**Background**

Moulding shops with injection moulding machines of up to 550 t need a take-out robot. Each time the mould opens, the robot takes the moulding off the moving half. In the same dip it takes the runner, which hangs nearer the fixed half. It carries both out beside the machine and puts them down in different places. The moulding is gripped upright but has to be laid flat.

**Goals**

- Carry 10 kg of tool and moulding together, with the centre of mass up to 80 mm in front of the tool's mounting face, and 1 kg of runner.
- Lower both by at least 1050 mm, carry them at least 1500 mm sideways, and move the moulding at least 550 mm along the machine's axis.
- Dip 800 mm into the mould, pick and come out again within 3 s.
- Let the loaded tool sag no more than 2 mm at its farthest point.
- Run three shifts a day in a warm, dusty hall.

**Constraints**

- It stands on the fixed platen, on six M16 threads: three pairs 175 mm apart, each pair 150 mm across.
- In every position it stays within 1800 mm above the platen. It weighs no more than 400 kg.
- Existing tools fit on four M6 screws at 56 × 42 mm and two 5 mm pins 42 mm apart.
- Supply is single-phase 230 V, 16 A, and air at 6 bar. Signals follow Euromap 67. On the largest machine, arm and tool are clear of the platens after 850 mm of sideways travel.
- It works inside the moulding machine's fence.
- The yearly volume is 300. It is a middle-priced product.
- The maker is a machine builder with machining, sheet and welding shops. Tools must pay back within a year's output, and two fitters build each robot.

**Design reasoning**

**What the load cases ask**

Three cases size the robot. The first is the loaded arm far out at the free end of the sideways travel, which twists everything behind it. The second is the quick lift: 800 mm each way in about 0.7 s leaves about 0.7 s for gripping and stripping, so some 2.1 s in all. The third is the wrist, which has to hold 10 kg out in front while the arm accelerates upward.

**Two arms on one beam**

Moulding and runner go to different places, so each gets its own arm. Separate beams would let the arms pass each other, but would double the rails and the overhanging mass. I put both on one crosswise beam with one pair of size 20 rails. The runner hangs nearer the fixed half, so its arm runs behind the other. The price is that the runner arm can only go far out after the product arm has.

**Fitting the dip under 1800 mm**

A single-stage arm must stand its whole stroke above its upper guide block. That block's top is 827 mm above the platen, so even 1050 mm of stroke gives 1877 mm, which is too high. Each arm therefore has two stages. The motor moves the first stage 600 mm. A belt loops round idlers at both ends of that stage, with one run clamped to the carriage and the other to the ram, so the ram moves 1200 mm. The raised arm ends at about 1605 mm, or 1615 mm in overrun.

If the doubling belt parts, the ram falls onto a buffer on the lower stage end. From the top that is 18 × 9.81 × 0.61 = 108 J, or 4.3 kN even over the buffer's whole 25 mm. Buffer, post and stage end still have to be sized for it.

**A closed tube against twist**

The two arms and the crosswise beam put about 0.8 kN m of twist into the traverse beam (42 kg at 1.19 m, 20 kg at 0.89 m, and the beam itself). An open channel of the same outline has roughly 1/400 of a closed tube's torsional stiffness. I take box section of 203 × 140 × 7.9 mm in S235. Over the 700 mm beyond the base it twists by 0.8×10⁶ × 700 / (79 000 × 3.2×10⁷) = 0.0002 rad, or 0.3 mm at the arm.

The crosswise beam is a 70 × 140 mm extrusion in 6063, because it moves. It bends about 0.4 mm under both arms.

The base is a welded, tapering box that supports the beam up to 990 mm from the foot's middle. The overhang gives about 3 kN m at the foot, so each rear M16 bolt carries 3000 / 0.385 / 2 = 3.9 kN. The twist adds 800 / 0.185 / 3 = 1.4 kN to the bolts on one side.

Six size 25 blocks carry the deck, four of them under the crosswise beam. The twist loads each of those four with 800 / 0.144 / 2 = 2.8 kN, against a rating of 26.5 kN.

**Drives that ride along**

With the servo drives in the base, ten motor and encoder cables would have to flex through the traverse chain. I put drives and controller under a hood on the carriage instead. Only mains, 24 V with signals, stop, data and air then go through that chain. The traverse motor rides there too and climbs along a fixed belt.

Rated thrust is motor torque × ratio × 0.95 / pulley radius. Peak thrust is three times that, except on the product lift.

- **Traverse:** 750 W, 5:1, 357 N. About 119 kg moves, so 3 m/s² at rated thrust and 2 m/s top speed.
- **Each reach:** 400 W, 5:1, 253 N. This gives the 42 kg product arm 6 m/s².
- **Product lift:** 750 W, 7:1, 624 N. I reckon 9 kg for the stage and 18 kg for the ram with its load, which counts double: 9.81 × (9 + 36) = 441 N to hold. The 0.7 s dip needs 3.3 m/s² at the stage, about 710 N for a moment. At three times its rated current the motor would pull 1872 N. The belt bears 25 × 75 = 1875 N, so nothing would be left for its tension. I set the drive's current limit to 1.5 times rated, which gives 936 N.
- **Runner lift:** 400 W, 5:1, 316 N, against about 157 N to hold.

Both lift motors have spring brakes. The pulleys overhang, so the reducers have angular-contact or taper-roller output bearings. The five motors add up to 2.7 kW, against 3.7 kVA from the 16 A supply.

**A wrist with two positions**

The tool only needs to be upright or face down, so an air cylinder with rack and pinion replaces a sixth servo. In the quick lift the load asks for 10 × (9.81 + 6.6) × 0.116 = 19 N m. A 40 mm bore gives at most 18 N m on the 24 mm pinion radius. A 50 mm bore gives 25 N m even on its rod side, or 23 N m after losses. The piston stops short of both caps, so the air presses the tool's ears against stop screws, which square the tool and take up the backlash.

A stop dumps the air, and with a plain valve a loaded tool would then swing down. The wrist's valve therefore stands on a spacer with two pilot-operated check valves, which shut in the cylinder's air. Upright, that air acts on the full bore and gives 28 N m at 6 bar, against 10 × 9.81 × 0.116 = 11.4 N m from the load. A hand bleed on the spacer lets it out for service.

The runner gripper has a 20 mm cylinder. Its 188 N over 10 mm closes two jaws by 14°. Just before they shut, each tip presses with 94 × 14 / tan 32° / 40 = 53 N before friction.

**Making 300 a year**

I avoid casting patterns and injection moulds, though their payback at this volume is not costed.

- **Base and beam** are cut or sawn from S235, welded, stress-relieved and only then machined. Rail seats are milled into welded bars, leaving a 3.5 mm shoulder that lines up each rail.
- **Stages, rams and crosswise beam** are sawn from extrusions, whose dies serve every robot.
- **Plates, clamps and most wrist parts** are milled from 6061. Small stops and flags are steel.
- **Boxes, trays, ducts and covers** are laser-cut and folded, with clinch nuts where the sheet is too thin for a thread.
- **The hood** is 3.2 mm ABS, vacuum-formed over one male tool with 3° of draft.

Rails, belts, reducers, cylinders and chains are bought.

**Leaving the mould safely**

The machine may close only while both rams are up or the carriage is more than 850 mm out. Inductive switches and relays pass that on through contacts. On a stop the drives brake at once. From 2 m/s the traverse needs 119 × 2 / 1070 = 0.22 s at peak thrust. Torque is cut and the brakes fall in after 0.5 s.

**Building and reaching it**

The carriage is built on the bench and screwed to its guide blocks. The crosswise belts are threaded and shut in their clamps before the arm carriages go on from the front. Stages and rams come in from above. Open belts are tensioned with jack screws and then bolted down. Cables and hoses follow through five drag chains, and covers and hood go on last. Hand holes in the base's rear side reach the foot bolts.

**Check against the brief**

- Payload 10 kg and 1 kg: met by calculation for lifts and wrist; the jaws' hold on the runner is to be tested.
- Strokes: met, with 1200 mm down, 1750 mm sideways and 640 mm along the machine.
- Height: met, 1615 mm at worst.
- Mass: about 350 kg estimated; to be weighed.
- Pick within 3 s: about 2.1 s estimated; to be tested.
- Sag of 2 mm: the beams give about 0.7 mm; base, guides and joints add to it. To be tested.
- Platen threads, tool pattern and air: met, with foot holes at 175 × 150 mm, M6 at 56 × 42 mm, pins 42 mm apart and cylinders sized for 6 bar.
- Euromap 67: socket and interface board are there; the signals are to be tested on a moulding machine.
- 16 A supply: to be tested, since the drives' rectifiers draw more current than the motors' 2.7 kW alone suggest. First the mains current over a cycle has to be worked out, and moves staggered if it passes 16 A.
- Clear signal at 850 mm: a bar on the beam holds the switch on from there; the exact point is to be tested.
- Fence: relied on, since the belts run open.
- Three-shift life, dust and heat under the hood: to be tested. The fans draw in unfiltered air, so filter mats must be added.
- Price, payback of tools and the fitters' hours: not costed.

Weak spots (the model still lacks the shock absorbers and their stops, the fans' filter mats, and the second coil and check valves for the runner gripper):

- The end buffers take a slow overrun, not a crash at full speed, so that need is missed. Before release, both beams need shock absorbers and stops that bear one, on the traverse 119 × 2² / 2 = 238 J plus the motor's push. Over a stroke of 25 mm that makes (238 + 1070 × 0.025) / 0.025 = 10.6 kN. The absorbers' size, their room beside belt and rail, and the stops with their screws have to be worked out for each beam. The lifts' buffers need the same sum, also for a parted lift belt.
- After a stop, the shut-in air holds a loaded tool upright until leaks bring it down to 6 × 11.4 / 28 = 2.4 bar. How long that takes is to be tested. If a hose tears between valve and cylinder, the tool still swings down.
- A stop also takes the air from the runner gripper. Its valve has a single coil and no check valves yet. It needs a second coil, so that it stays put without current, and check valves like the wrist's, or the runner can fall.
- At full reach the product arm's chain bows about 130 mm past the beam's tip. Whether that room is free must be asked of the buyer.

design.py (build123d, millimetres) builds the pieces and their assembly, and ends with product, the parts list, where each made piece names the folder of its shop programs. Its other words: bodies: what moves as one, the first standing still; joins: how the copies of a body hold; joints: a tree, each at 0 in the pose drawn; stops: copies that meet at the end of a range; loops: pins that close a linkage; couples: gears, screws, belts and cables; cables: drawn only; order: each copy with the way it comes from, and how far; show: about six seconds of the product at work; stands: false if it is held, hung or bolted down; mounted: what a wall, door or bench holds; slings: cloth or cord fast to two bodies; yearly: how many are made in a year; spec: the ratings, loads, sizes and flows of such a product; drives: what moves each axis; tools: tool points with their payload. Part 1 of 6:

FILE: design.py
"""Five-axis servo take-out robot with two telescopic arms, for injection moulding machines.

x runs along the traverse beam, -y out along the crosswise beam. A piece that is used once is drawn about the datum of its
link (base, traverse beam, deck, crosswise beam, arm, wrist, gripper); a piece that is used in several places, about its own.
"""
import functools
import math
from collections import defaultdict
from contextlib import contextmanager
from types import SimpleNamespace as Sizes

from build123d import *


X, Y, Z = Vector(1, 0, 0), Vector(0, 1, 0), Vector(0, 0, 1)

# ---------------------------------------------------------------- standards
PITCH = {3: 0.5, 4: 0.7, 5: 0.8, 6: 1.0, 8: 1.25, 10: 1.5, 12: 1.75}  # ISO 261, coarse
CLEAR = {3: 3.4, 4: 4.5, 5: 5.5, 6: 6.6, 8: 9, 10: 11, 12: 13.5}  # ISO 273, medium
SINK = {3: 6.5, 4: 7.5, 5: 9.5, 6: 11, 8: 14.5}  # counterbores for socket heads
CAP_HEAD = {3: (5.5, 2.5), 4: (7, 3), 5: (8.5, 4), 6: (10, 5), 8: (13, 6), 10: (16, 8), 12: (18, 10)}  # ISO 4762: head, key
BUTTON_HEAD = {3: (5.7, 1.65, 2), 4: (7.6, 2.2, 2.5), 5: (9.5, 2.75, 3)}  # ISO 7380: head, height, key
FLAT_HEAD = {3: (6.72, 1.86, 2), 5: (11.2, 3.1, 3)}  # ISO 10642: head, height, key
HEX_HEAD, NUT = {6: (10, 4)}, {6: (10, 5.2)}  # ISO 4017 and ISO 4032: across flats, height
HEADS = {"ISO4762": "Cap", "ISO7380": "Button", "ISO10642": "Countersunk", "ISO4017": "Hexagon"}
LOCK_NUT = {4: (7, 3.2, 6.6, 5), 5: (8, 4.7, 7.5, 6.2)}  # ISO 10511: across flats, height of the hexagon, collar, height
CLINCH, CLINCH_SHANK = {3: (4.2, 6.3, 1.5), 4: (5.4, 7.9, 2)}, 0.9  # self-clinching nuts: hole, body, height
WASHER = {3: (3.2, 7, 0.5), 5: (5.3, 10, 1), 6: (6.4, 12, 1.6)}  # ISO 7089
EARTH_STUD, RING_TERMINAL, TERMINAL_BARREL = (5, 10), (5.3, 9.5, 0.8), (4, 6.5, 11.3)  # clinch stud; ring; barrel, from and to
EDGE_STRIP, EDGE_STRIP_LIP, CABLE_WINDOW_R = 1.5, 2.5, 7  # rubber round the cables' windows
WASHER_M8 = (8.4, 16, 4)  # thick, to bridge a bearing's bore
PRESS, SLIP = -0.02, 0.02  # reamed holes for dowel pins
LEAD_IN = 0.5
SEAT_FIT, JOURNAL_FIT = -0.02, -0.01  # idlers: outer rings turn and are pressed in; inner rings stand still and slide on
THIN, SHEET, THICK_SHEET = 1.21, 1.9, 2.66  # steel sheet; the inside radius of a bend is one thickness

RAIL_PITCH = 60
RAIL = {
    15: Sizes(w=15, h=15, waist=11, screw=(4, 16), hole=4.5, head=7.5, sink=5.3, top=28, gap=4.3, block=(61.4, 39.4, 34), holes=(26, 26), deep=5, grams=(1.45, 180), kn=11.4),
    20: Sizes(w=20, h=17.5, waist=14.6, screw=(5, 16), hole=6, head=9.5, sink=8.5, top=30, gap=4.6, block=(77.5, 50.5, 44), holes=(36, 32), deep=6, grams=(2.21, 300), kn=17.8),
    25: Sizes(w=23, h=22, waist=16.6, screw=(6, 30), hole=7, head=11, sink=9, top=40, gap=5.5, block=(84, 58, 48), holes=(35, 35), deep=8, grams=(3.21, 510), kn=26.5),
}
BEARING = {6001: (12, 17.1, 28, 8), 6201: (12, 18.4, 32, 10), 6902: (15, 19.2, 28, 7)}  # bore, inner ring, outside, width

# HTD belts: tooth depth, thickness behind the land, land to pitch line; the clamp that holds an end; and the tail by which that is bolted down, with its bolts (along, across) and jack screws
BELT_15 = Sizes(pitch=5, w=15, tooth=2.1, back=1.7, pld=0.57, clamp=(60, 30), screws=(40, 23), tail=35, bolt=5, bolts=((10.5, 24.5), (0,)), jack=(5, 35), jacks=(-8, 8))
BELT_25 = Sizes(pitch=5, w=25, tooth=2.1, back=1.7, pld=0.57, clamp=(50, 41), screws=(30, 33), tail=35, bolt=6, bolts=((10.5, 24.5), (0,)), jack=(5, 35), jacks=(-8, 8))
BELT_30 = Sizes(pitch=8, w=30, tooth=3.4, back=2.2, pld=0.69, clamp=(64, 48), screws=(48, 40), tail=22, bolt=6, bolts=((11,), (-15, 15)), jack=(6, 40), jacks=(0,))
CLAMP_T, CLAMP_JACK, CLAMP_LIP, CLAMP_COVER_T = 14, 8.5, 1.2, 4.76  # thickness under the land, depth of the jack screw's axis, the lips beside the belt
JACK_GAP, CLAMP_SLOT, JACK_THREAD = 5, 9, 23  # room before a tail; travel of its slots
BELT_PAD_T = 3.04
PULLEY_HUB, PULLEY_FLANGE, PULLEY_PLAY, SET_SCREW = 8, 1.5, 0.8, (5, 8)

# Idlers: tread, width, flange, bearing
NARROW = Sizes(name="Narrow", d=42.4, w=20, flange=48, bearing=6001)
WIDE = Sizes(name="Wide", d=40, w=28, flange=0, bearing=6001)
HEAVY = Sizes(name="Heavy", d=64, w=36, flange=0, bearing=6201)
TOOTHED = Sizes(name="Toothed", w=20, flange=52, bearing=6001)  # where a belt turns on its teeth
IDLER_SQUEEZE, DISTANCE_RING = 0.3, (12.1, 17)  # the axle is so much shorter than the inner rings and the ring between them
AXLE_FOOT, AXLE_NECK, AXLE_SPIGOT, AXLE_SEAT = 28, 1.5, 1.5, (12.1, 2)  # the foot takes the belt's moment, the spigot its shear

# Servo motors with their planetary reducers, by flange size
FRAME_60 = Sizes(a=60, pilot=40, way=24, circle=52, screw=5, shaft=(14, 45), key=(5, 25), gear=52, adapter=26, grams=900, bearings="angular-contact output bearings for 1.2 kN at the shaft's end")
FRAME_80 = Sizes(a=80, pilot=60, way=25, circle=70, screw=6, shaft=(20, 55), key=(6, 28), gear=62, adapter=33, grams=2600, bearings="taper-roller output bearings for 2.5 kN at the shaft's end")
CARRIER, PILOT_SEAT, REDUCER_THREAD, ENCODER_L, MOTOR_PLUG = (16, 32), 3.5, 11, 26, (18, 20, 13)
EFFICIENCY, OVERLOAD, MOTOR_RPM = 0.95, 3, 3000
PRODUCT_LIFT_LIMIT = 1.5  # current limit of the product lift's drive, in rated currents: half of what its belt bears
TRAVERSE_DRIVE = Sizes(name="Traverse", frame=FRAME_80, watts=750, torque=2.39, length=97, brake=False, grams=2200, ratio=5, belt=BELT_30, teeth=25)
REACH_DRIVE = Sizes(name="Reach", frame=FRAME_60, watts=400, torque=1.27, length=105, brake=False, grams=1200, ratio=5, belt=BELT_15, teeth=30)
PRODUCT_DRIVE = Sizes(name="Product lift", frame=FRAME_80, watts=750, torque=2.39, length=160, brake=True, grams=3100, ratio=7, belt=BELT_25, teeth=32)
RUNNER_DRIVE = Sizes(name="Runner lift", frame=FRAME_60, watts=400, torque=1.27, length=135, brake=True, grams=1600, ratio=5, belt=BELT_15, teeth=24)
DRIVES = (TRAVERSE_DRIVE, REACH_DRIVE, PRODUCT_DRIVE, RUNNER_DRIVE)
for _drive in DRIVES:
    _drive.pitch_r = _drive.teeth * _drive.belt.pitch / (2 * math.pi)
    _drive.land_r = _drive.pitch_r - _drive.belt.pld
    _drive.back_r = _drive.land_r + _drive.belt.back
    _drive.tread = 2 * _drive.land_r - 0.04
    _drive.hub_to_belt = PULLEY_HUB + PULLEY_FLANGE + (_drive.belt.w + PULLEY_PLAY) / 2
TOOTHED.d = REACH_DRIVE.tread

AIR_BAR, PAYLOAD = 6, (10, 1)  # kg on the product arm and on the runner arm
HOSE, PISTON, ELBOW = 6, 10, (20, 8)
OVERTRAVEL = 10  # from the end of a working stroke to its buffer
BUFFER_D, BUFFER_L, BUFFER_STUD = 20, 25, 10
END_BUFFER_D, END_BUFFER_L = 25, 30  # at the ends of both beams
SENSOR, SENSOR_HOLES, SENSOR_REACH, SENSOR_GAP = (34, 18, 18), 10.5, 18, 2  # inductive block switch; its face lies SENSOR_REACH before its holes
FLAG, FLAG_HOLES, FLAG_STEP = (56, 16, 28), (-21, -11), (2, 4)
JUNCTION, JUNCTION_HOLES = (30, 26, 18), 18  # terminal boxes for the arms' switches and valves
CHAIN_WALL, CHAIN_END, CHAIN_SCREW = 1.5, 50, 14  # drag chains: end link and its screws


class Screws:
    """Like screws of one joint: where their heads bear, and the way their shanks point. clinch: from there to the far face of a sheet that has nuts for them."""

    def __init__(self, d, length, way, seats, head="ISO4762", washer=False, clinch=0):
        self.d, self.length, self.way, self.head, self.washer, self.clinch = d, length, Vector(way), head, washer, clinch
        self.seats = [Vector(seat) for seat in seats]

    def moved(self, place):
        """The same screws, seen from a frame in which theirs lies at place."""
        way = (place * Pos(self.way)).position - place.position
        return Screws(self.d, self.length, way, [(place * Pos(seat)).position for seat in self.seats], self.head, self.washer, self.clinch)

    def seen_from(self, own, other):
        return self.moved(other.inverse() * own)


def grid(xs, ys, zs):
    """All points of these coordinates; a single number stands for itself."""
    xs, ys, zs = ([v] if isinstance(v, (int, float)) else v for v in (xs, ys, zs))
    return [Vector(x, y, z) for x in xs for y in ys for z in zs]


def pair(middle, apart):
    return middle - apart / 2, middle + apart / 2


def row(first, pitch, count):
    return [first + k * pitch for k in range(count)]


def frame(at, z_dir, x_dir=None):
    return Plane(Vector(at), x_dir or (Y if abs(z_dir.X) > 0.9 else X), z_dir).location


def rail_holes(length):
    count = int((length - 30) // RAIL_PITCH) + 1
    return row((length - (count - 1) * RAIL_PITCH) / 2, RAIL_PITCH, count)


def rail_screws(size, length, places):
    rail = RAIL[size]
    sets = [Screws(*rail.screw, -Z, grid(rail_holes(length), 0, rail.h - rail.sink)).moved(place) for place in places]
    return Screws(*rail.screw, sets[0].way, [seat for s in sets for seat in s.seats])


def block_screws(size, grip, places):
    """Screws that hold guide blocks to a wall which is grip thick under their heads."""
    rail = RAIL[size]
    own = Screws(rail.screw[0], round(grip + rail.deep - 1), -Z, grid(pair(0, rail.holes[0]), pair(0, rail.holes[1]), rail.top + grip))
    sets = [own.moved(place) for place in places]
    return Screws(own.d, own.length, sets[0].way, [seat for s in sets for seat in s.seats])


def clamp_screws(belt, grip, length, place):
    """Screws that draw a toothed clamp and its belt against a mate which is grip thick under their heads."""
    return Screws(4, length, -Z, grid(pair(0, belt.screws[0]), pair(0, belt.screws[1]), belt.back + grip)).moved(place)


def tail_bolts(belt, place):
    """Bolts that hold an end clamp down once its belt is tight."""
    seats = grid([belt.clamp[0] / 2 + x for x in belt.bolts[0]], belt.bolts[1], WASHER[belt.bolt][2])
    return Screws(belt.bolt, 25, -Z, seats, washer=True).moved(place)


def jack_screws(belt, wall, place):
    """Screws that draw an end clamp toward a wall of that thickness."""
    return Screws(*belt.jack, -X, grid(belt.clamp[0] / 2 + belt.tail + JACK_GAP + wall, belt.jacks, -CLAMP_JACK)).moved(place)


def pad_screws(place):
    """Screws that shut a reach belt's two ends in their clamp, before its carriage goes on."""
    return Screws(3, 12, -Z, grid(0, pair(0, 21), BELT_15.back + BELT_PAD_T - 0.1), "ISO10642").moved(place)


def unit_screws(place, apart):
    """Screws that hold a small unit to a thick sheet from behind."""
    return Screws(3, 8, Z, grid(0, pair(0, apart), -THICK_SHEET), "ISO7380").moved(place)


def reducer_screws(drive, grip, place):
    apart = drive.frame.circle / math.sqrt(2)
    return Screws(drive.frame.screw, 16, -Z, grid(pair(0, apart), pair(0, apart), grip)).moved(place)


def sensor_screws(place):
    return Screws(3, 20, -Z, grid(0, pair(0, SENSOR_HOLES), SENSOR[2] - 4)).moved(place)


def flag_screws(place):
    return Screws(4, 30, -Z, grid(FLAG_HOLES, 0, FLAG[2] - 4.5)).moved(place)


def idler_screw(idler, collar, plate):
    """The longest stock screw that stays inside a plate of that thickness."""
    grip = collar + idler.w + WASHER_M8[2]
    return Screws(8, 5 * math.floor((grip + plate) / 5), -Z, [(0, 0, grip)])


# ---------------------------------------------------------------- base; datum: the middle of the foot's underside
FOOT, FOOT_T, FOOT_STOCK = (420, 220), 16, 19.05  # foot and top are faced after welding
FOOT_HOLES, FOOT_HOLE = (350, 150), 17  # M16 into the fixed platen
BASE_H, BASE_W, BASE_T = 355, 202, 7.94
BASE_TOP_X, BASE_TOP_W = (-45, 990), 210
BASE_INSIDE = BASE_W - 2 * BASE_T
SIDE_TOP = BASE_H - FOOT_T
SIDE_HEEL, SIDE_TOE, SIDE_TIP, SIDE_SHOULDER = (-191, FOOT_T), (204, FOOT_T), (984, 326), (-38, SIDE_TOP)
WEB_INSET, BACK_WEB, SOFFIT = 10, (90, 335), (110, 760)  # webs between the sides: inset, and from and to along their slopes
RIB_X, RIB_WINDOW = 110, (100, 200)
HAND_HOLES, HAND_HOLE_R = (((-50, 90), (50, 230)), ((135, 285), (90, 250))), 35  # in the rear side, to the foot's bolts

# ---------------------------------------------------------------- traverse beam; datum: its top, over the foot's middle
TUBE, TUBE_WALL, TUBE_R, TUBE_X = (203.2, 139.7), 7.938, 12, (-290, 2010)
TRAVERSE_AT = Pos(0, 0, BASE_H + TUBE[1])
TRAVERSE_STROKE = 1750
PAD, PAD_STOCK = (31.75, 9.2), 12.7  # a rail's seat is milled into the welded bar, and leaves a shoulder that lines the rail up
Z_RAIL_X, Z_RAIL_L, Z_RAIL_Y = -288, 2260, 72
Z_RAILS = [Pos(Z_RAIL_X, y, PAD[1]) for y in pair(0, 2 * Z_RAIL_Y)]
Z_RAIL_SCREWS = rail_screws(25, Z_RAIL_L, Z_RAILS)
BEAM_BOLTS = Screws(12, 20, -Z, grid((10, 280, 620, 920), pair(0, 64), TUBE_WALL - TUBE[1]))
BEAM_DOWELS, BEAM_DOWEL, BOLT_ACCESS = (140, 780), (8, 20), 21
CAP_T = 3.04
CAP_SCREWS = Screws(4, 12, -Z, grid(pair(0, 140), pair(0, TUBE[1] - TUBE_WALL), CAP_T), "ISO7380")
CAPS = [frame((x, 0, -TUBE[1] / 2), way, Z.cross(way)) for x, way in zip(TUBE_X, (-X, X))]
Z_CLAMP_X = (-190, 1954)
Z_CLAMPS = [frame((x, 0, CLAMP_T), Z, way) for x, way in zip(Z_CLAMP_X, (-X, X))]
ANCHOR = (20, 52, 22)
ANCHOR_AT = Z_CLAMPS[0] * Pos(BELT_30.clamp[0] / 2 + BELT_30.tail + JACK_GAP, 0, -CLAMP_T)
ANCHOR_SCREWS = Screws(8, 20, -Z, grid(ANCHOR[0] / 2, pair(0, 32), ANCHOR[2] - 10))
Z_DRIVE_X, Z_DRIVE_Y, TONGUE, TOE = 60, (28, 44), 170, (140, 31)  # the drive plate: its tongue fits the deck, its toe meets the buffers
Z_STOP, Z_STOP_Y, Z_BUFFER_Y = (60, 20, 28), 36.5, 34
Z_RANGE = (-OVERTRAVEL, TRAVERSE_STROKE + OVERTRAVEL)
Z_STOPS = [frame((Z_DRIVE_X + s * (TOE[0] / 2 + END_BUFFER_L) + end, Z_STOP_Y, Z_STOP[2] / 2), s * Z, s * X) for s, end in zip((-1, 1), Z_RANGE)]
Z_STOP_SCREWS = [Screws(8, 35, -s * Z, grid((24, 46), 0, s * Z_STOP[2] / 2)) for s in (-1, 1)]
# The cam holds the first switch on within the stroke; the zone bar, on the beam's rear face, holds the second on once the arms have left the zone over the mould
MOULD_ZONE = 850  # traverse from home at which arm and tool are clear of the platens of a 550 t machine
ZONE_BAR = (Z_RANGE[1] + OVERTRAVEL - MOULD_ZONE, 9.525, 57.15)
Z_SENSOR_X, Z_SENSOR_Y = (160, -15), (-36, (TUBE[0] + ZONE_BAR[1]) / 2)
Z_CAM = (TRAVERSE_STROKE + OVERTRAVEL, 15.875, 28.575)
Z_CAM_AT = Pos(Z_SENSOR_X[0] + SENSOR_REACH - SENSOR[1] / 2 - OVERTRAVEL / 2, Z_SENSOR_Y[0], 0)
Z_CAM_SCREWS = Screws(5, 35, -Z, grid(row(30, 340, 6), 0, Z_CAM[2] - 0.1), "ISO10642")
ZONE_BAR_AT = Pos(Z_SENSOR_X[1] - SENSOR_REACH + SENSOR[1] / 2 + MOULD_ZONE, Z_SENSOR_Y[1], Z_CAM[2] - ZONE_BAR[2])
ZONE_BAR_SCREWS = Screws(5, 16, -Y, grid(row(40, 280, 4), ZONE_BAR[1] / 2 - 0.1, 10), "ISO10642")
Z_TRAY_X, Z_TRAY_W, Z_TRAY_Z, Z_TRAY_LIP = (800, 1960), 92, (-154, -96), 22
Z_TRAY_SCREWS = Screws(5, 8, -Y, grid(row(Z_TRAY_X[0] + 40, 270, 5), TUBE[0] / 2 + SHEET, Z_TRAY_Z[1] - 12), "ISO7380")

# ---------------------------------------------------------------- supply box; datum: the lower left corner of its back, outside
BOX, BOX_LIP, BOX_SPACER = (402, 88, 193), 19, (5.3, 10, 5)
BOX_AT = Pos(330, BASE_W / 2 + BOX_SPACER[2], 142)
BOX_SCREWS = Screws(5, 14, -Y, [(x, SHEET, z) for x, z in ((24, 16), (196, 100), (24, 178), (370, 178))])
LID_SCREWS = [Screws(4, 8, -Y, grid(x, BOX[1] + SHEET, pair(BOX[2] / 2, 140)), "ISO7380", clinch=2 * SHEET) for x in pair(BOX[0] / 2, BOX[0] - 20)]
ON_BACK = lambda x, z: frame((x, SHEET, z), Y, -X)
PSU, PSU_HOLES, PSU_AT = (159, 97, 30), (117, 77), ON_BACK(112, 56)
PSU_SCREWS = Screws(3, 5, Z, grid(pair(0, PSU_HOLES[0]), pair(0, PSU_HOLES[1]), -SHEET - WASHER[3][2]), "ISO7380", washer=True).moved(PSU_AT)
FILTER, FILTER_HOLES, FILTER_AT = (80, 50, 35), 94, ON_BACK(272, 45)
FILTER_SCREWS = Screws(4, 6, -Z, grid(pair(0, FILTER_HOLES), 0, 1.5), "ISO7380", clinch=1.5 + SHEET).moved(FILTER_AT)
DIN_L, DIN_AT = 130, ON_BACK(275, 128)  # EN 60715 top-hat rail, 35 x 7.5
DIN_SCREWS = Screws(4, 6, -Z, grid(pair(0, 116), 0, 1), "ISO7380", clinch=1 + SHEET).moved(DIN_AT)
DIN_UNITS = {"Circuit breaker": (-41, 36, 80, 68), "Contactor": (2, 45, 72, 66), "Safety relay": (38, 22.5, 80, 72), "Earth terminal": (57, 12, 72, 40)}  # place, width, height, depth
BOARD_T, BOARD_HOLE, STANDOFF = 1.6, 3.2, (4.2, 10)  # clinch standoff: shank, length with the sheet
RELAY_BOARD, RELAY_BOARD_HOLES = (150, 70), (140, 60)
TERMINAL_H, RELAY_TERMINALS = 10, {"supply": (-58, -18), "robot": (-38, 26), "enables": (8, 26), "signals": (45, 26), "stop": (30, -24), "air": (50, -24)}
RELAY_BOARD_AT = ON_BACK(112, 148) * Pos(0, 0, STANDOFF[1] - SHEET)
ON_END = lambda z: frame((BOX[0], BOX[1] / 2, z), X, Y)
SWITCH, SWITCH_HOLES, SWITCH_AT = (48, 5, 43, 30), 36, ON_END(45)  # plate, its thickness, body, its depth
SWITCH_SCREWS = Screws(4, 14, -Z, grid(pair(0, SWITCH_HOLES), pair(0, SWITCH_HOLES), SWITCH[1]), "ISO7380").moved(SWITCH_AT)
SOCKET, SOCKET_HOLES, SOCKETS = (36, 24), 28, [ON_END(z) for z in (105, 155)]  # flange, barrel: pendant and moulding machine
SOCKET_SCREWS = [Screws(3, 8, -Z, grid(pair(0, SOCKET_HOLES), pair(0, SOCKET_HOLES), 3), "ISO7380", clinch=3 + SHEET).moved(place) for place in SOCKETS]
GLAND, GLAND_BORE = 20.2, 13  # hole for an M20 gland, and its thickest cable
GLANDS = {"mains": frame((60, 62, 0), -Z), "air": frame((24, 62, 0), -Z),
          **{name: frame((x, y, BOX[2]), Z) for name, x, y in (("power", 350, 30), ("signals", 205, 46), ("pendant", 368, 62), ("stop", 383, 19))}}
EARTH_X, BASE_EARTH_HOLE = 206, 12
BOX_EARTH, LID_EARTH = frame((EARTH_X, 0, 36), Y, Z), frame((EARTH_X, BOX[1] + SHEET, 14), -Y, Z)  # the feet of the earth studs
BASE_EARTH = frame((EARTH_X, BOX_SPACER[2], 76), Y, Z)  # on two spacers that reach through the box's back
BASE_EARTH_SCREW = Screws(5, 20, -Z, [(0, 0, RING_TERMINAL[2] + WASHER[5][2])], washer=True).moved(BASE_EARTH)
REGULATOR, REGULATOR_AT = (40, 40, 48), frame((0, 66, 120), -X, Y)  # its inlet faces away from the base
DUMP_VALVE = (30, 40, 48)
DUMP_VALVE_AT, AIR_AXIS = REGULATOR_AT * Pos(-(REGULATOR[0] + DUMP_VALVE[0]) / 2, 0, 0), 28
REGULATOR_SCREWS, DUMP_VALVE_SCREWS = (Screws(4, 8, Z, grid(pair(0, apart), 0, -SHEET), "ISO7380") for apart in (26, 18))

# ---------------------------------------------------------------- traverse carriage; datum: the top of its deck
DECK_T, DECK_X, DECK_Y = 16, (-262, 178), (-100, 256)
DECK_Z = PAD[1] + RAIL[25].top + DECK_T  # over the traverse beam
DECK_AT = TRAVERSE_AT * Pos(0, 0, DECK_Z)
Z_BLOCKS = [Pos(x, y, PAD[1] - DECK_Z) for x in (-210, -76, 128) for y in pair(0, 2 * Z_RAIL_Y)]  # two pairs share the crosswise beam's moment
Z_BLOCK_SCREWS = block_screws(25, 9, Z_BLOCKS)
DECK_WINDOW, DECK_SLOT = (TONGUE + 0.1, (-32, Z_DRIVE_Y[1] + 4)), ((-36, 4), (118, 178))  # for the drive plate, for the cables
DECK_BAYS = (TONGUE + 32, (-24, 22))  # where the window widens round the idlers
Z_PULLEY_Z, Z_SHOULDER, Z_DRIVE_TOP = 45, (212, 24), 92
Z_IDLER_Z = CLAMP_T + BELT_30.back + HEAVY.d / 2 - DECK_Z
Z_COLLAR = Z_DRIVE_Y[0] - HEAVY.w / 2
Z_IDLERS = [frame((x, Z_DRIVE_Y[0], Z_IDLER_Z), -Y) for x in pair(Z_DRIVE_X, 2 * TRAVERSE_DRIVE.back_r + HEAVY.d)]
Z_DRIVE_AT = frame((Z_DRIVE_X, Z_DRIVE_Y[1], Z_PULLEY_Z), -Y, Z)
Z_REDUCER_SCREWS = reducer_screws(TRAVERSE_DRIVE, 9, Z_DRIVE_AT)
Z_DRIVE_SCREWS = Screws(6, 30, Z, grid(pair(Z_DRIVE_X, Z_SHOULDER[0] - 14), sum(Z_DRIVE_Y) / 2, -DECK_T))
Z_SENSORS = [frame((x, y, -DECK_T), -Z, way) for x, y, way in zip(Z_SENSOR_X, Z_SENSOR_Y, (X, -X))]
SEAT_T = 7.94

# ---------------------------------------------------------------- crosswise beam; datum: the middle line of its rail face
CROSS, CROSS_Y = (70, 140), (-1387, 75)
CROSS_WALLS, CROSS_PORTS = (7, 10, 14, 7), (52, 122)  # back, face, floor, roof; screw ports
CROSS_FACE_X, CROSS_LIP = -108, 2  # the face is extruded so much proud, and milled down between two shoulders that line the rails up
CROSS_ON_DECK = Pos(CROSS_FACE_X, 0, SEAT_T + CROSS[1] / 2)
CROSS_AT = DECK_AT * CROSS_ON_DECK
SEAT_Y = (DECK_Y[0], CROSS_Y[1])
CROSS_BOLTS = Screws(10, 35, Z, grid(pair(-CROSS[0] / 2 - 1.5, 27), row(-84, 48, 4), -CROSS[1] / 2 - SEAT_T - DECK_T))
CROSS_DOWELS, CROSS_DOWEL = grid(-CROSS[0] / 2 - 1.5, (-60, 36), 0), (6, 32)
X_RAIL_Y, X_RAIL_L, X_RAIL_APART = -1340, 1280, 100
X_SEAT_W = X_RAIL_APART + RAIL[20].w
X_RAILS = [frame((0, X_RAIL_Y, z), X, Y) for z in pair(0, X_RAIL_APART)]
X_RAIL_SCREWS = rail_screws(20, X_RAIL_L, X_RAILS)
TIP_T = 9.53
TIP_SCREWS = Screws(6, 16, Y, grid(pair(-CROSS[0] / 2, CROSS_PORTS[0]), CROSS_Y[0] - TIP_T + 6, pair(0, CROSS_PORTS[1])))
X_BELT_APART, X_IDLER_Y = 25, -1350
X_BELT_X = RAIL[20].top - BELT_PAD_T - REACH_DRIVE.back_r
TIP_SPACER = X_BELT_APART - TOOTHED.w
TIP_WINDOW = (62, 2 * TOOTHED.w + 3 * TIP_SPACER + 0.1)
TIP_AXLE_L, TIP_FLAT = 88, 14
TIP_AXLE_SCREWS = Screws(5, 16, -X, grid(X_BELT_X + 5, X_IDLER_Y, pair(0, TIP_AXLE_L - TIP_FLAT)))
X_STOP, X_STOP_Z, X_STOP_AXIS = (28, 25, 45), -44, 33
X_STOP_SCREWS = Screws(6, 55, -Z, grid(8, pair(0, 15), X_STOP[2]))
X_WALL_X, X_WALL_Y, X_WALL_TOP = (-46, -34), (80, 236), 52
X_WALL_SCREWS = Screws(6, 30, Z, grid(sum(X_WALL_X) / 2, row(X_WALL_Y[0] + 14, 32, 5), -CROSS[1] / 2 - SEAT_T - DECK_T))
SHELF, SHELF_SLOT, SHELF_GROOVE, X_BELT_DROP = (70, 66, 12), 8, 2, 20  # the shelves slide in the wall's grooves to tension the belts
SHELF_SCREWS = Screws(6, 20, X, grid(X_WALL_X[0] - X_BELT_X - WASHER[6][2], row(-20, 20, 3), -SHELF[2] / 2), washer=True)
X_TRAY_Y, X_TRAY_W, X_TRAY_H, X_TRAY_LIP = (-1290, -50), 90, 55, 22
X_TRAY_SCREWS = Screws(5, 8, X, grid(-CROSS[0] - SHEET, row(X_TRAY_Y[0] + 40, 290, 5), X_TRAY_H - CROSS[1] / 2 - 12), "ISO7380")

# ---------------------------------------------------------------- control chassis and hood, on the deck
CHASSIS_X, CHASSIS_FRONT, CHASSIS_H, CHASSIS_FRONT_H, CHASSIS_FOOT = (-50, 140), -63, 368, 240, 24
CHASSIS_FEET_X, CHASSIS_FEET_Y, CHASSIS_RETURN = (-38, 108), (-22, 230), 55
CHASSIS_SCREWS = Screws(5, 10, -Z, grid(CHASSIS_X[0] - 13, row(-10, 113, 3), SHEET) + grid((-20, 40), CHASSIS_FRONT - 13, SHEET), "ISO7380")
CHASSIS_WINDOW, CHASSIS_WINDOW_AT, CABLE_LAYERS = (96, 32), frame((CHASSIS_X[0], 20, 168), X, Y), (161, 174)  # cables to the crosswise beam and its motors
CHASSIS_EARTH = frame((CHASSIS_X[0], 204, 100), X, Z)
FAN, FAN_HOLES, FAN_BORE = (60, 25), 50, 57
FANS = [frame((-5, CHASSIS_FRONT + SHEET, z), Y, -X) for z in (50, 120)]
FAN_SCREWS = [Screws(4, 35, Z, grid(pair(0, FAN_HOLES), pair(0, FAN_HOLES), -SHEET), "ISO7380").moved(place) for place in FANS]
MODULE_L, MODULE_HOLES, MODULE_GAP = 150, 162, 10  # book-size servo drives and controller
MODULE_SIZES = {"Servo drive 400 W": (40, 156), "Servo drive 750 W": (50, 173), "Controller": (25, 115)}  # width, depth
MODULE_PLUGS = {"motor": (-56, 30), "encoder": (-24, 22), "stop": (2, 14), "mains": (28, 26), "bus": (58, 22)}  # place, length
CONTROLLER_PLUGS = {"ribbon": (-48, 50), "pendant": (4, 22), "bus": MODULE_PLUGS["bus"]}
MODULE_NAMES = (*["Servo drive 400 W"] * 3, *["Servo drive 750 W"] * 2, "Controller")  # runner lift, runner reach, product reach, product lift, traverse
MODULE_WIDTHS = [MODULE_SIZES[name][0] for name in MODULE_NAMES]
MODULES = [frame((CHASSIS_X[0] + SHEET, CHASSIS_FRONT + 7 + sum(MODULE_WIDTHS[:k]) + k * MODULE_GAP + width / 2, 274), X, Z) for k, width in enumerate(MODULE_WIDTHS)]
MODULE_SCREWS = [Screws(4, 8, -Z, grid(pair(0, MODULE_HOLES), 0, 3), "ISO7380", clinch=3 + SHEET).moved(place) for place in MODULES]
DISTRIBUTOR, DISTRIBUTOR_AT = (36, 30, 20), frame((CHASSIS_X[0] + SHEET, 80, 112), X, Y)
DISTRIBUTOR_SCREWS = Screws(4, 25, -Z, grid(0, pair(0, 21), DISTRIBUTOR[2]), "ISO7380", clinch=DISTRIBUTOR[2] + SHEET).moved(DISTRIBUTOR_AT)
IO_BOARD, IO_BOARD_HOLES = (110, 150), (100, 140)
IO_TERMINALS = {"base": (-26, 30), "controller": (-18, 64), "drives": (22, 64), "stop": (36, 64), "Product": (-28, 6), "Runner": (-28, -14), "switches": (-20, -66), "fans": (30, -66)}
IO_BOARD_AT = frame((82, CHASSIS_FRONT + STANDOFF[1], 108), Y, -X)
HOOD_L, HOOD_W, HOOD_H, HOOD_WALL, HOOD_DRAFT, HOOD_GAP = 286, 326, 392, 3.2, 3, 1
HOOD_CORNER, HOOD_EDGE, HOOD_CROWN, HOOD_CROWN_Z = 40, 28, 600, 175
HOOD_PANEL, HOOD_PANEL_RISE, HOOD_PANEL_EDGE = (200, 270, 45), 3, 9  # the raised shield on the crown: width, height, corner
HOOD_VENT, HOOD_VENTS = (22, 4), grid(0, row(HOOD_W / 2, 30, 3), row(70, 9, 6))  # low in the shield, where the fans' air leaves
HOOD_AT = Pos(-70, CHASSIS_FRONT - HOOD_WALL, 0) * Rot(0, 0, -HOOD_DRAFT)
HOOD_NOTCH = [(-10, 186), (96, 180, 60), (156, 165, 12), (193, -4)]  # along the front wall, up
HOOD_FRONT_SCREWS = Screws(4, 8, Y, [(x, CHASSIS_FRONT - HOOD_WALL, z) for x, z in ((-25, 218), (130, 218), (130, 22))], "ISO7380", clinch=HOOD_WALL + SHEET)
HOOD_REAR = HOOD_AT * Pos(0, HOOD_W, 0) * Rot(0, 0, -HOOD_DRAFT)  # x along the rear wall's outside
HOOD_REAR_SCREWS = Screws(4, 8, -Y, grid(42, 0, (40, 320)), "ISO7380", clinch=HOOD_WALL + SHEET).moved(HOOD_REAR)

# ---------------------------------------------------------------- arms; datum: the carriage plate's front, on the first stage's middle, level with the crosswise beam's
# v is across the arm, from the first stage toward its ram: +y on the product arm, -y on the runner arm
ARM_PLATE_T, ARM_PLATE_Z, ARM_PLATE_V = 16, (-76, 200), 115
ARM_X = RAIL[20].top + ARM_PLATE_T  # from the beam's face
LIFT_STROKE, STAGE_Z, END_T = 600, (-160, 950), 12
LIFT_RANGE = (-LIFT_STROKE - OVERTRAVEL, OVERTRAVEL)
Y_RAIL_L, CARRIAGE_RAIL_Z, RAM_RAIL_Z = 920, -100, -19
Y_BLOCK_Z, RAM_BLOCK_Z, RAM_TOP = (-35, 150), 790, 842
LOOP_Z, LOOP_COLLAR, ANCHOR_Z, RAM_CLAMP_Z = (-110, 900), 5, 0, 738  # the doubling belt
RAM_CLAMP_H, RAM_CLAMP_HOLES = 74, (12, 60)
RAM_FLAG, RAM_FLAG_Z = (60, 16, 9), -95  # the arm-up switch sees it while the ram is within 20 of the top
RAM_FLAG_SCREWS = Screws(4, 10, -Z, grid(pair(0, 44), 0, RAM_FLAG[2] - 4.5))
IDLER_BLOCK, IDLER_BLOCK_SLOTS, IDLER_BLOCK_JACK = (88, 32, 12), 66, 10
X_CLAMP_V, POST_V, POST_AF = 50, 45, 12.7
LOW_POST = ARM_PLATE_Z[0] - STAGE_Z[0] - BUFFER_L - OVERTRAVEL
HIGH_POST = STAGE_Z[1] - LIFT_STROKE - ARM_PLATE_Z[1] - BUFFER_L - OVERTRAVEL
CATCH_Z = STAGE_Z[0] + HIGH_POST + BUFFER_L  # a buffer on the lower stage end takes the ram's guide block, should the doubling belt part
HOSE_SLOT, HOSE_IN_Z, HOSE_OUT_UP = 50, 560, 75
X_CHAIN_X = -163
WIDE_CHAIN, SLIM_CHAIN, Z_CHAIN = Sizes(w=66, h=30, pitch=45), Sizes(w=38, h=20, pitch=30), Sizes(w=66, h=35, pitch=45)
PRODUCT = Sizes(name="Product", side=1, y=-545, reach=640, rail=20, stage=(40, 50, 7), port=5, ram=(54, 40, 6), ram_bottom=-222, up_v=75,
                drive=PRODUCT_DRIVE, idler=WIDE, drive_t=16, belt_x=45, pulley=(-88, 116), edge=-133, sensor_x=-12, sensor_v=-120, x_blocks=(-85, 75),
                x_belt_z=-X_BELT_APART / 2, x_pulley_y=190, chain=WIDE_CHAIN, chain_x=141, chain_r=75, chain_top=660, chain_low=-110,
                duct_z=(165, 239), duct_x=(-221, 190), chain_gap=3, cover=(88, 107), drive_screws=((-116, 40), (-116, -8), (-33, 122), (-33, 188)))
RUNNER = Sizes(name="Runner", side=-1, y=-205, rail=15, stage=(30, 40, 6), port=4, ram=(44, 30, 5), ram_bottom=-240, up_v=69,
               drive=RUNNER_DRIVE, idler=NARROW, drive_t=12, belt_x=38, pulley=(-79, 104), edge=-110, sensor_x=-4, sensor_v=-65, x_blocks=(-65, 75),
               x_belt_z=X_BELT_APART / 2, x_pulley_y=115, chain=SLIM_CHAIN, chain_x=126, chain_r=48, chain_top=750, chain_low=-115,
               duct_z=(176, 226), duct_x=(-195, 152), chain_gap=30, cover=(72, 88), drive_screws=((-96, 40), (-96, -8), (-27, 104), (-27, 48)))
ARMS = (PRODUCT, RUNNER)
for _a in ARMS:
    _s, _rail, _belt = _a.side, RAIL[_a.rail], _a.drive.belt
    _a.at = CROSS_AT * Pos(ARM_X, _a.y, 0)
    _a.stage_x = (_rail.top, _rail.top + _a.stage[0])
    _a.mid_x, _a.face_v = sum(_a.stage_x) / 2, _a.stage[1] / 2
    _a.ram_x, _a.ram_v = pair(_a.mid_x, _a.ram[0]), (_a.face_v + _rail.top, _a.face_v + _rail.top + _a.ram[1])
    _a.belt_v = -_a.face_v - CLAMP_T  # the drive belt's land
    _a.loop_x = _a.stage_x[1] + IDLER_BLOCK[2] + LOOP_COLLAR + TOOTHED.w / 2
    _a.duct_v = _a.ram_v[1] - _a.chain.h - 2 * _a.chain_r  # the face that the hanging chain is screwed to
    _a.step_z = _a.duct_z[0] - 7  # above this the plates stand back behind the duct
    _a.x_block_places = [frame((-ARM_X, _s * v, z), X, Y) for v in _a.x_blocks for z in pair(0, X_RAIL_APART)]
    _a.x_block_screws = block_screws(20, 9, _a.x_block_places)
    _a.rails = [frame((_a.stage_x[0], 0, CARRIAGE_RAIL_Z), -X, Z), frame((_a.mid_x, _s * _a.face_v, RAM_RAIL_Z), _s * Y, Z)]
    _a.rail_screws = [rail_screws(_a.rail, Y_RAIL_L, [place]) for place in _a.rails]
    _a.block_places = [frame((_a.stage_x[0], 0, z), -X, Z) for z in Y_BLOCK_Z]
    _a.block_screws = block_screws(_a.rail, 15 - _rail.deep + 2 * (_a.rail == 20), _a.block_places)
    _a.ram_block_places = [frame((_a.mid_x, _s * _a.face_v, z), _s * Y, Z) for z in (CATCH_Z - LIFT_RANGE[0] + _rail.block[0] / 2, RAM_BLOCK_Z)]
    _a.ram_seat = _a.ram[2] - 1  # the ram's wall on its guide blocks
    _a.ram_block_screws = block_screws(_a.rail, _a.ram_seat, _a.ram_block_places)
    _a.x_clamp = frame((X_BELT_X + REACH_DRIVE.land_r - ARM_X, _s * X_CLAMP_V, _a.x_belt_z), X, Y)
    _a.x_clamp_screws = clamp_screws(BELT_15, 14, 25, _a.x_clamp)
    _a.drive_at = frame((0, _s * _a.pulley[0], _a.pulley[1]), X, -_s * Y)
    _a.reducer_screws = reducer_screws(_a.drive, _a.drive_t - _a.drive.frame.screw - 1, _a.drive_at)
    _a.collar = _a.belt_x - _a.idler.w / 2 - _a.drive_t
    _a.idler_v = _a.belt_v - _belt.back - _a.idler.d / 2
    _a.idlers = [frame((_a.drive_t, _s * _a.idler_v, z), X) for z in pair(_a.pulley[1], 2 * _a.drive.back_r + _a.idler.d)]
    _a.drive_plate_screws = Screws(6, 25, -X, [(_a.drive_t, _s * v, z) for v, z in _a.drive_screws])
    _a.anchor_v = (_a.belt_v - 16, _a.belt_v - 4)
    _a.anchor_screws = Screws(5, 20, X, grid(6, _s * sum(_a.anchor_v) / 2, pair(ANCHOR_Z, 36)))
    _a.loop_clamps = [frame((_a.loop_x, way * _s * REACH_DRIVE.land_r, z), way * _s * Y, Z) for way, z in ((-1, ANCHOR_Z), (1, RAM_CLAMP_Z))]
    _a.loop_screws = [clamp_screws(BELT_15, 14, 25, place) for place in _a.loop_clamps]
    _a.ram_clamp_screws = Screws(5, 20, -X, grid(_a.ram_x[1] + 20 - _a.ram[2], pair(_s * sum(_a.ram_v) / 2, RAM_CLAMP_HOLES[0]), pair(RAM_CLAMP_Z, RAM_CLAMP_HOLES[1])))
    _a.ram_flag = frame((_a.ram_x[0], _s * _a.up_v, RAM_FLAG_Z), -X, Z)
    _a.catch = Vector(_a.mid_x, _s * (_a.ram_v[0] - BUFFER_D / 2 - 1.5), STAGE_Z[0])
    _a.catch_screw = Screws(6, 20, Z, [_a.catch - Z * END_T])
    _a.idler_blocks = [frame((_a.stage_x[1], 0, z), X, way) for z, way in zip(LOOP_Z, (-Z, Z))]
    _a.idler_block_screws = [Screws(5, 20, -Z, grid(pair(0, IDLER_BLOCK_SLOTS), 0, IDLER_BLOCK[2] + WASHER[5][2]), washer=True).moved(place) for place in _a.idler_blocks]
    _a.clamp_z = pair(sum(STAGE_Z) / 2, STAGE_Z[1] - STAGE_Z[0] - 2 * (JACK_GAP + _belt.tail) - _belt.clamp[0])
    _a.clamps = [frame((_a.belt_x, _s * _a.belt_v, z), -_s * Y, way) for z, way in zip(_a.clamp_z, (-Z, Z))]
    _a.ports = grid(pair(_a.mid_x, _a.stage[0] - 2 * _a.stage[2] + 2), pair(0, _a.stage[1] - 2 * _a.stage[2] + 2), 0)
    _a.end_screws = [Screws(_a.port, 20, way, [p + Z * z - way * END_T for p in _a.ports]) for z, way in zip(STAGE_Z, (Z, -Z))]
    _a.belt_jacks = [jack_screws(_belt, END_T, place) for place in _a.clamps]
    _a.idler_jacks = [Screws(5, 30, way, [Vector(_a.stage_x[1] + IDLER_BLOCK[2] / 2, IDLER_BLOCK_JACK, z) - way * END_T]) for z, way in zip(STAGE_Z, (Z, -Z))]
    _a.posts = [(Vector(-ARM_PLATE_T / 2, _s * POST_V, ARM_PLATE_Z[0]), -Z, LOW_POST), (Vector(-ARM_PLATE_T / 2, _s * POST_V, ARM_PLATE_Z[1]), Z, HIGH_POST)]
    _up_x = _a.ram_x[0] - RAM_FLAG[2] - SENSOR_GAP - SENSOR_REACH
    _a.sensors = [frame((x, _s * v, ARM_PLATE_Z[0]), -Z, way) for x, v, way in ((_a.sensor_x, _a.sensor_v, -X), (_up_x, _a.up_v, X))]  # reach home, each arm's in a lane of its own; arm up
    _a.flag = frame((ARM_X + _a.sensor_x - SENSOR_REACH - SENSOR_GAP - FLAG[0] / 2, _a.y + _s * _a.sensor_v, -CROSS[1] / 2), -Z, X)
    _a.duct_screws = Screws(5, 12, _s * Y, grid((-ARM_PLATE_T / 2, _a.drive_t / 2), _s * (_a.duct_v - THICK_SHEET), (_a.duct_z[0] + 6, ARM_PLATE_Z[1] - 6)), "ISO7380")
    _a.shelf_z = _a.duct_z[0] - THICK_SHEET  # the top of the duct's shelf
    _a.window, _a.window_at = (_a.chain.w - 2, 22), frame((X_CHAIN_X, _s * (_a.duct_v - THICK_SHEET), _a.duct_z[0] + 17), _s * Y, X)
    _a.cover_v = _a.edge - THIN
    _a.cover_screws = Screws(4, 8, _s * Y, grid(_a.drive_t / 2, _s * _a.cover_v, (-18, 62)), "ISO7380")
    _a.bracket_screws = Screws(4, 8, -_s * Y, grid(pair(_a.mid_x, _rail.holes[1]), _s * (_a.ram_v[1] + THICK_SHEET), (700, 752) if _s > 0 else (752, 826)), "ISO7380")
    _a.x_drive = frame((X_BELT_X, _a.x_pulley_y, _a.x_belt_z + X_BELT_DROP + SHELF[2]), -Z, X)  # on the crosswise beam
    _a.shelf = Pos(_a.x_drive.position)
PRODUCT.posts.append((Vector(-ARM_PLATE_T / 2, ARM_PLATE_V, 0), Y, LOW_POST))  # keeps the two arms apart
X_STOPS = [frame((0, arm.y + arm.side * (arm.edge - out - OVERTRAVEL - END_BUFFER_L), X_STOP_Z), X, -arm.side * Y) for arm, out in ((PRODUCT, PRODUCT.reach), (RUNNER, 0))]
ARM_GAP = RUNNER.y - PRODUCT.y - 2 * ARM_PLATE_V - LOW_POST - BUFFER_L  # between the product arm's buffer and the runner carriage
VALVES = {"Product": (4, frame((-85, PRODUCT.duct_v, 204), Y, -X)), "Runner": (1, frame((-75, THICK_SHEET - RUNNER.duct_v, 202), Y, -X))}  # stations, place
JUNCTIONS = {name: frame((x, VALVES[name][1].position.Y, z), Y, X) for name, x, z in (("Product", -33, 183), ("Runner", -37, 191))}
RAM_JUNCTION = frame((127, PRODUCT.ram_v[1], 759), -Y, X)
VALVE_PITCH, VALVE, VALVE_FEED = 11, (44, 30), {"Product": 8, "Runner": 6}
CHECK_SPACER = 22  # under the wrist's valve, the first of the product arm's bank
VALVE_SCREWS = {name: Screws(4, 12, -Z, grid(pair(0, count * VALVE_PITCH + 14), 0, 6), clinch=6 + THICK_SHEET).moved(place) for name, (count, place) in VALVES.items()}
VACUUM_COVER_X, VACUUM_COVER_TOP_X, VACUUM_COVER_Z = (100, 178), 144, (777, 938)
VACUUM_POSTS, VACUUM_POST = [(136, 868), (126, 798)], (7, 40, 8)  # standoffs: across flats, length, stud
VACUUM_STUDS = Screws(4, VACUUM_POST[2], Y, [(x, PRODUCT.ram_v[1], z) for x, z in VACUUM_POSTS], clinch=THICK_SHEET)
VACUUM_COVER_V = PRODUCT.ram_v[1] - VACUUM_POST[1] - THIN
VACUUM_COVER_SCREWS = Screws(4, 8, Y, [(x, VACUUM_COVER_V, z) for x, z in VACUUM_POSTS], "ISO7380")
GAUGE, GAUGES = (26, 30, 32), [frame((162, PRODUCT.ram_v[1], z), -Y, X) for z in (916, 882)]
EJECTOR, EJECTOR_AT = (30, 70, 30), frame((156, PRODUCT.ram_v[1], 828), -Y, X)
VACUUM_HOLES = (20, 56)
VACUUM_SCREWS = [*(unit_screws(place, VACUUM_HOLES[0]) for place in GAUGES), unit_screws(EJECTOR_AT, VACUUM_HOLES[1]), unit_screws(RAM_JUNCTION, JUNCTION_HOLES)]
SMALL_HOLE, NEEDLES_Z, TIE_HOLES = 4.5, (796, 828), (42, (140, 175))  # to the ejector's two needles; for cable ties in the product arm's duct
BRACKET_SLOT, BRACKET_SLOTS_Z, BRACKET_SLOT_ANGLE = (26, 6), row(756, 15, 5), 35  # in the runner arm's chain bracket

# ---------------------------------------------------------------- wrist; datum: its pivot
MODULE_M, PINION_TEETH, PINION_W, BACKLASH = 2, 24, 19, 0.15
PINION_R = MODULE_M * PINION_TEETH / 2
FLIP = 90
FLIP_STROKE = math.radians(FLIP) * PINION_R
CYLINDER_Y = 33.5
FLIP_CYLINDER = Sizes(bore=50, stroke=40, a=65.5, length=85, holes=46.5, thru=6.8, rod=16, out=8, thread=10, deep=16, port=9.73, cap=15, grams=(620, 120))  # ISO 21287
FLIP_OUT = (FLIP_CYLINDER.stroke + FLIP_STROKE) / 2  # the piston stops short of both caps, so that the air holds the ears against their stop screws
HEAD_Z, HEAD_W, HEAD_FRONT = (52, 66), 58, -28
FLANGE_Z = (HEAD_Z[1] + FLIP_CYLINDER.length, HEAD_Z[1] + FLIP_CYLINDER.length + 12)
WRIST_ON_ARM = Pos(PRODUCT.mid_x, PRODUCT.ram_v[0] + 4, PRODUCT.ram_bottom - FLANGE_Z[1])
WRIST_AT = PRODUCT.at * WRIST_ON_ARM
RAM_PORTS, RAM_PORT = 24, 8
FLANGE_SCREWS = Screws(RAM_PORT, 20, Z, grid(0, pair(sum(PRODUCT.ram_v) / 2 - WRIST_ON_ARM.position.Y, RAM_PORTS), FLANGE_Z[0] + 8.5))
FLIP_TIES = Screws(6, 110, Z, grid(pair(0, FLIP_CYLINDER.holes), pair(CYLINDER_Y, FLIP_CYLINDER.holes), HEAD_Z[0]))
RACK_BAR, RACK_TIP, RACK_TEETH = 19.05, PINION_R - MODULE_M, range(-7, 3)
RACK_Y, RACK_Z, RACK_STUD = (RACK_TIP, RACK_TIP + RACK_BAR), (-47, HEAD_Z[1] - FLIP_CYLINDER.out - FLIP_OUT), 10
CHEEK_T, CHEEK_R = 8, 22
RACK_PAD_Y, RACK_PAD_Z = (RACK_Y[1] + 0.1, 53), (-7, 18)
STOP_BAR_Y, STOP_BAR_Z, STOP_RADIUS = (42, 57), (-32, -8), 20  # the stop screws meet the ears so far from the pivot
on_cheeks = lambda d, length, ys, zs: [Screws(d, length, -s * X, grid(s * (HEAD_W / 2 + CHEEK_T - 4), ys, zs)) for s in (-1, 1)]
CHEEK_SCREWS = on_cheeks(5, 16, (-9, 38), sum(HEAD_Z) / 2)
RACK_PAD_SCREWS = on_cheeks(4, 12, sum(RACK_PAD_Y) / 2, pair(sum(RACK_PAD_Z) / 2, 14))
STOP_BAR_SCREWS = on_cheeks(4, 12, sum(STOP_BAR_Y) / 2, pair(sum(STOP_BAR_Z) / 2, 14))
CHEEK_DOWEL, CHEEK_DOWEL_DEPTH, CHEEK_DOWELS = (5, 16), 10, [grid(s * HEAD_W / 2, (1, 48), sum(HEAD_Z) / 2) for s in (-1, 1)]
PIVOT_D, PIVOT_FIT, SHIM, EAR_R, EAR_PIN = 15, 0.01, (15.1, 19, 1), 13, (5, 26)
EAR_SEAT, PIVOT_FILLET = 18, 0.5  # the pivot is thicker under the ears, where their pins cross it
EAR_X = (PINION_W / 2 + 0.5, HEAD_W / 2 - SHIM[2])
FLIP_STOPS = [Screws(6, 60, -Z, grid(pair(0, sum(EAR_X)), -STOP_RADIUS, EAR_R + 60), "ISO4017"), Screws(6, 50, -Y, grid(pair(0, sum(EAR_X)), EAR_R + 50, -STOP_RADIUS), "ISO4017")]  # upright, face down
TOOL_PLATE, TOOL_BACK, TOOL_HOLES = (70, 58, 8), 28, (56, 42)  # M6 threads for the suction tool
EAR_SCREWS = Screws(5, 12, Y, grid(pair(0, sum(EAR_X)), -TOOL_BACK - 2.5, pair(0, 15)))
MANIFOLD, MANIFOLD_Y, MANIFOLD_Z, MANIFOLD_PORTS = (44, 14, 36), CYLINDER_Y + FLIP_CYLINDER.a / 2 + 1, 48, 28
MANIFOLD_SCREWS = Screws(4, 20, -Y, grid(pair(0, 12), MANIFOLD_Y + MANIFOLD[1], sum(HEAD_Z) / 2))

# ---------------------------------------------------------------- runner gripper; datum: the jaws' pivot
GRIP_CYLINDER = Sizes(bore=20, stroke=10, a=35.5, length=47, holes=22, thru=4.3, rod=10, out=6, thread=6, deep=10, port=5, cap=12, grams=(122, 30))  # ISO 21287
JAW_L, JAW_W, JAW_T, JAW_OPEN, JAW_HUB = 40, 9, 9.5, 14, 7
JAW_TIP_T, JAW_GROOVE, JAW_GROOVES = 16, (18, 2.4, 1.6), row(-4.5, 4.5, 3)  # grooves across the ridges leave teeth that bite either way
CAM_Z, CAM_PIN, JAW_PIN = (14, 24), (4, 16), (5, 28)  # the cam pin's height with the jaws shut and open
CLEVIS_D, CLEVIS_Z, JAW_SLOT, JAW_BORE = 17, (19, 52), 9.8, JAW_PIN[0] + 0.03
GRIP_BODY_Z = (-9, CLEVIS_Z[1] + GRIP_CYLINDER.out)

GRIP_FOOT_Z = (GRIP_BODY_Z[1] + GRIP_CYLINDER.length, GRIP_BODY_Z[1] + GRIP_CYLINDER.length + 14)
GRIPPER_ON_ARM = Pos(RUNNER.mid_x, -sum(RUNNER.ram_v) / 2, RUNNER.ram_bottom - GRIP_FOOT_Z[1])
GRIPPER_AT = RUNNER.at * GRIPPER_ON_ARM
GRIP_LEG, GRIP_BRACKET_W = (8, 36), 36
GRIP_TIES = Screws(4, 60, -Z, grid(pair(0, GRIP_CYLINDER.holes), pair(0, GRIP_CYLINDER.holes), GRIP_FOOT_Z[0] + 5))
GRIP_SCREWS = Screws(5, 14, Y, grid(pair(0, 20), -RUNNER.ram[1] / 2 - GRIP_LEG[0], (GRIP_FOOT_Z[1] + 10, GRIP_FOOT_Z[1] + 27)))


# ---------------------------------------------------------------- drag chains
class Chain:
    """A drag chain from its fixed to its moving end. In its own frame it bends in the xy plane, turning left; outer: for each end, whether it is screwed on by its outer face."""

    def __init__(self, size, place, corners, outer):
        self.size, self.place, self.outer = size, place, outer
        self.ends = [(Vector(corners[0]), (Vector(corners[1][:2]) - Vector(corners[0])).normalized(), 1), (Vector(corners[-1]), (Vector(corners[-2][:2]) - Vector(corners[-1])).normalized(), -1)]
        self.corners = corners

    def screws(self, end, sheet=0):
        at, along, hand = self.ends[end]
        way = along.cross(Z) * hand * (1 if self.outer[end] else -1)
        seats = [at + along * CHAIN_SCREW + way * (self.size.h / 2 - CHAIN_WALL) + Z * z for z in pair(0, self.size.w - 16)]
        return Screws(4, 6, way, seats, "ISO7380", clinch=CHAIN_WALL + sheet).moved(self.place)


def u_turn(x, low, high):
    """The corners of a half turn at x, from the run at low to the one at high."""
    r = (high - low) / 2
    return [(x + r, low, r - 0.01), (x + r, high, r - 0.01)]


Z_CHAIN_LOW, Z_CHAIN_HIGH, Z_CHAIN_SAG = Z_TRAY_Z[0] + SHEET + Z_CHAIN.h / 2, DECK_Z - DECK_T - Z_CHAIN.h / 2, 22
TRAVERSE_CHAIN = Chain(Z_CHAIN, frame((0, TUBE[0] / 2 + Z_TRAY_W / 2 + 1, 0), -Y, X),
                       [(830, Z_CHAIN_LOW), *u_turn(965, Z_CHAIN_LOW, Z_CHAIN_HIGH - Z_CHAIN_SAG), (830, Z_CHAIN_HIGH - Z_CHAIN_SAG, 400), (520, Z_CHAIN_HIGH, 400), (30, Z_CHAIN_HIGH)], (True, True))
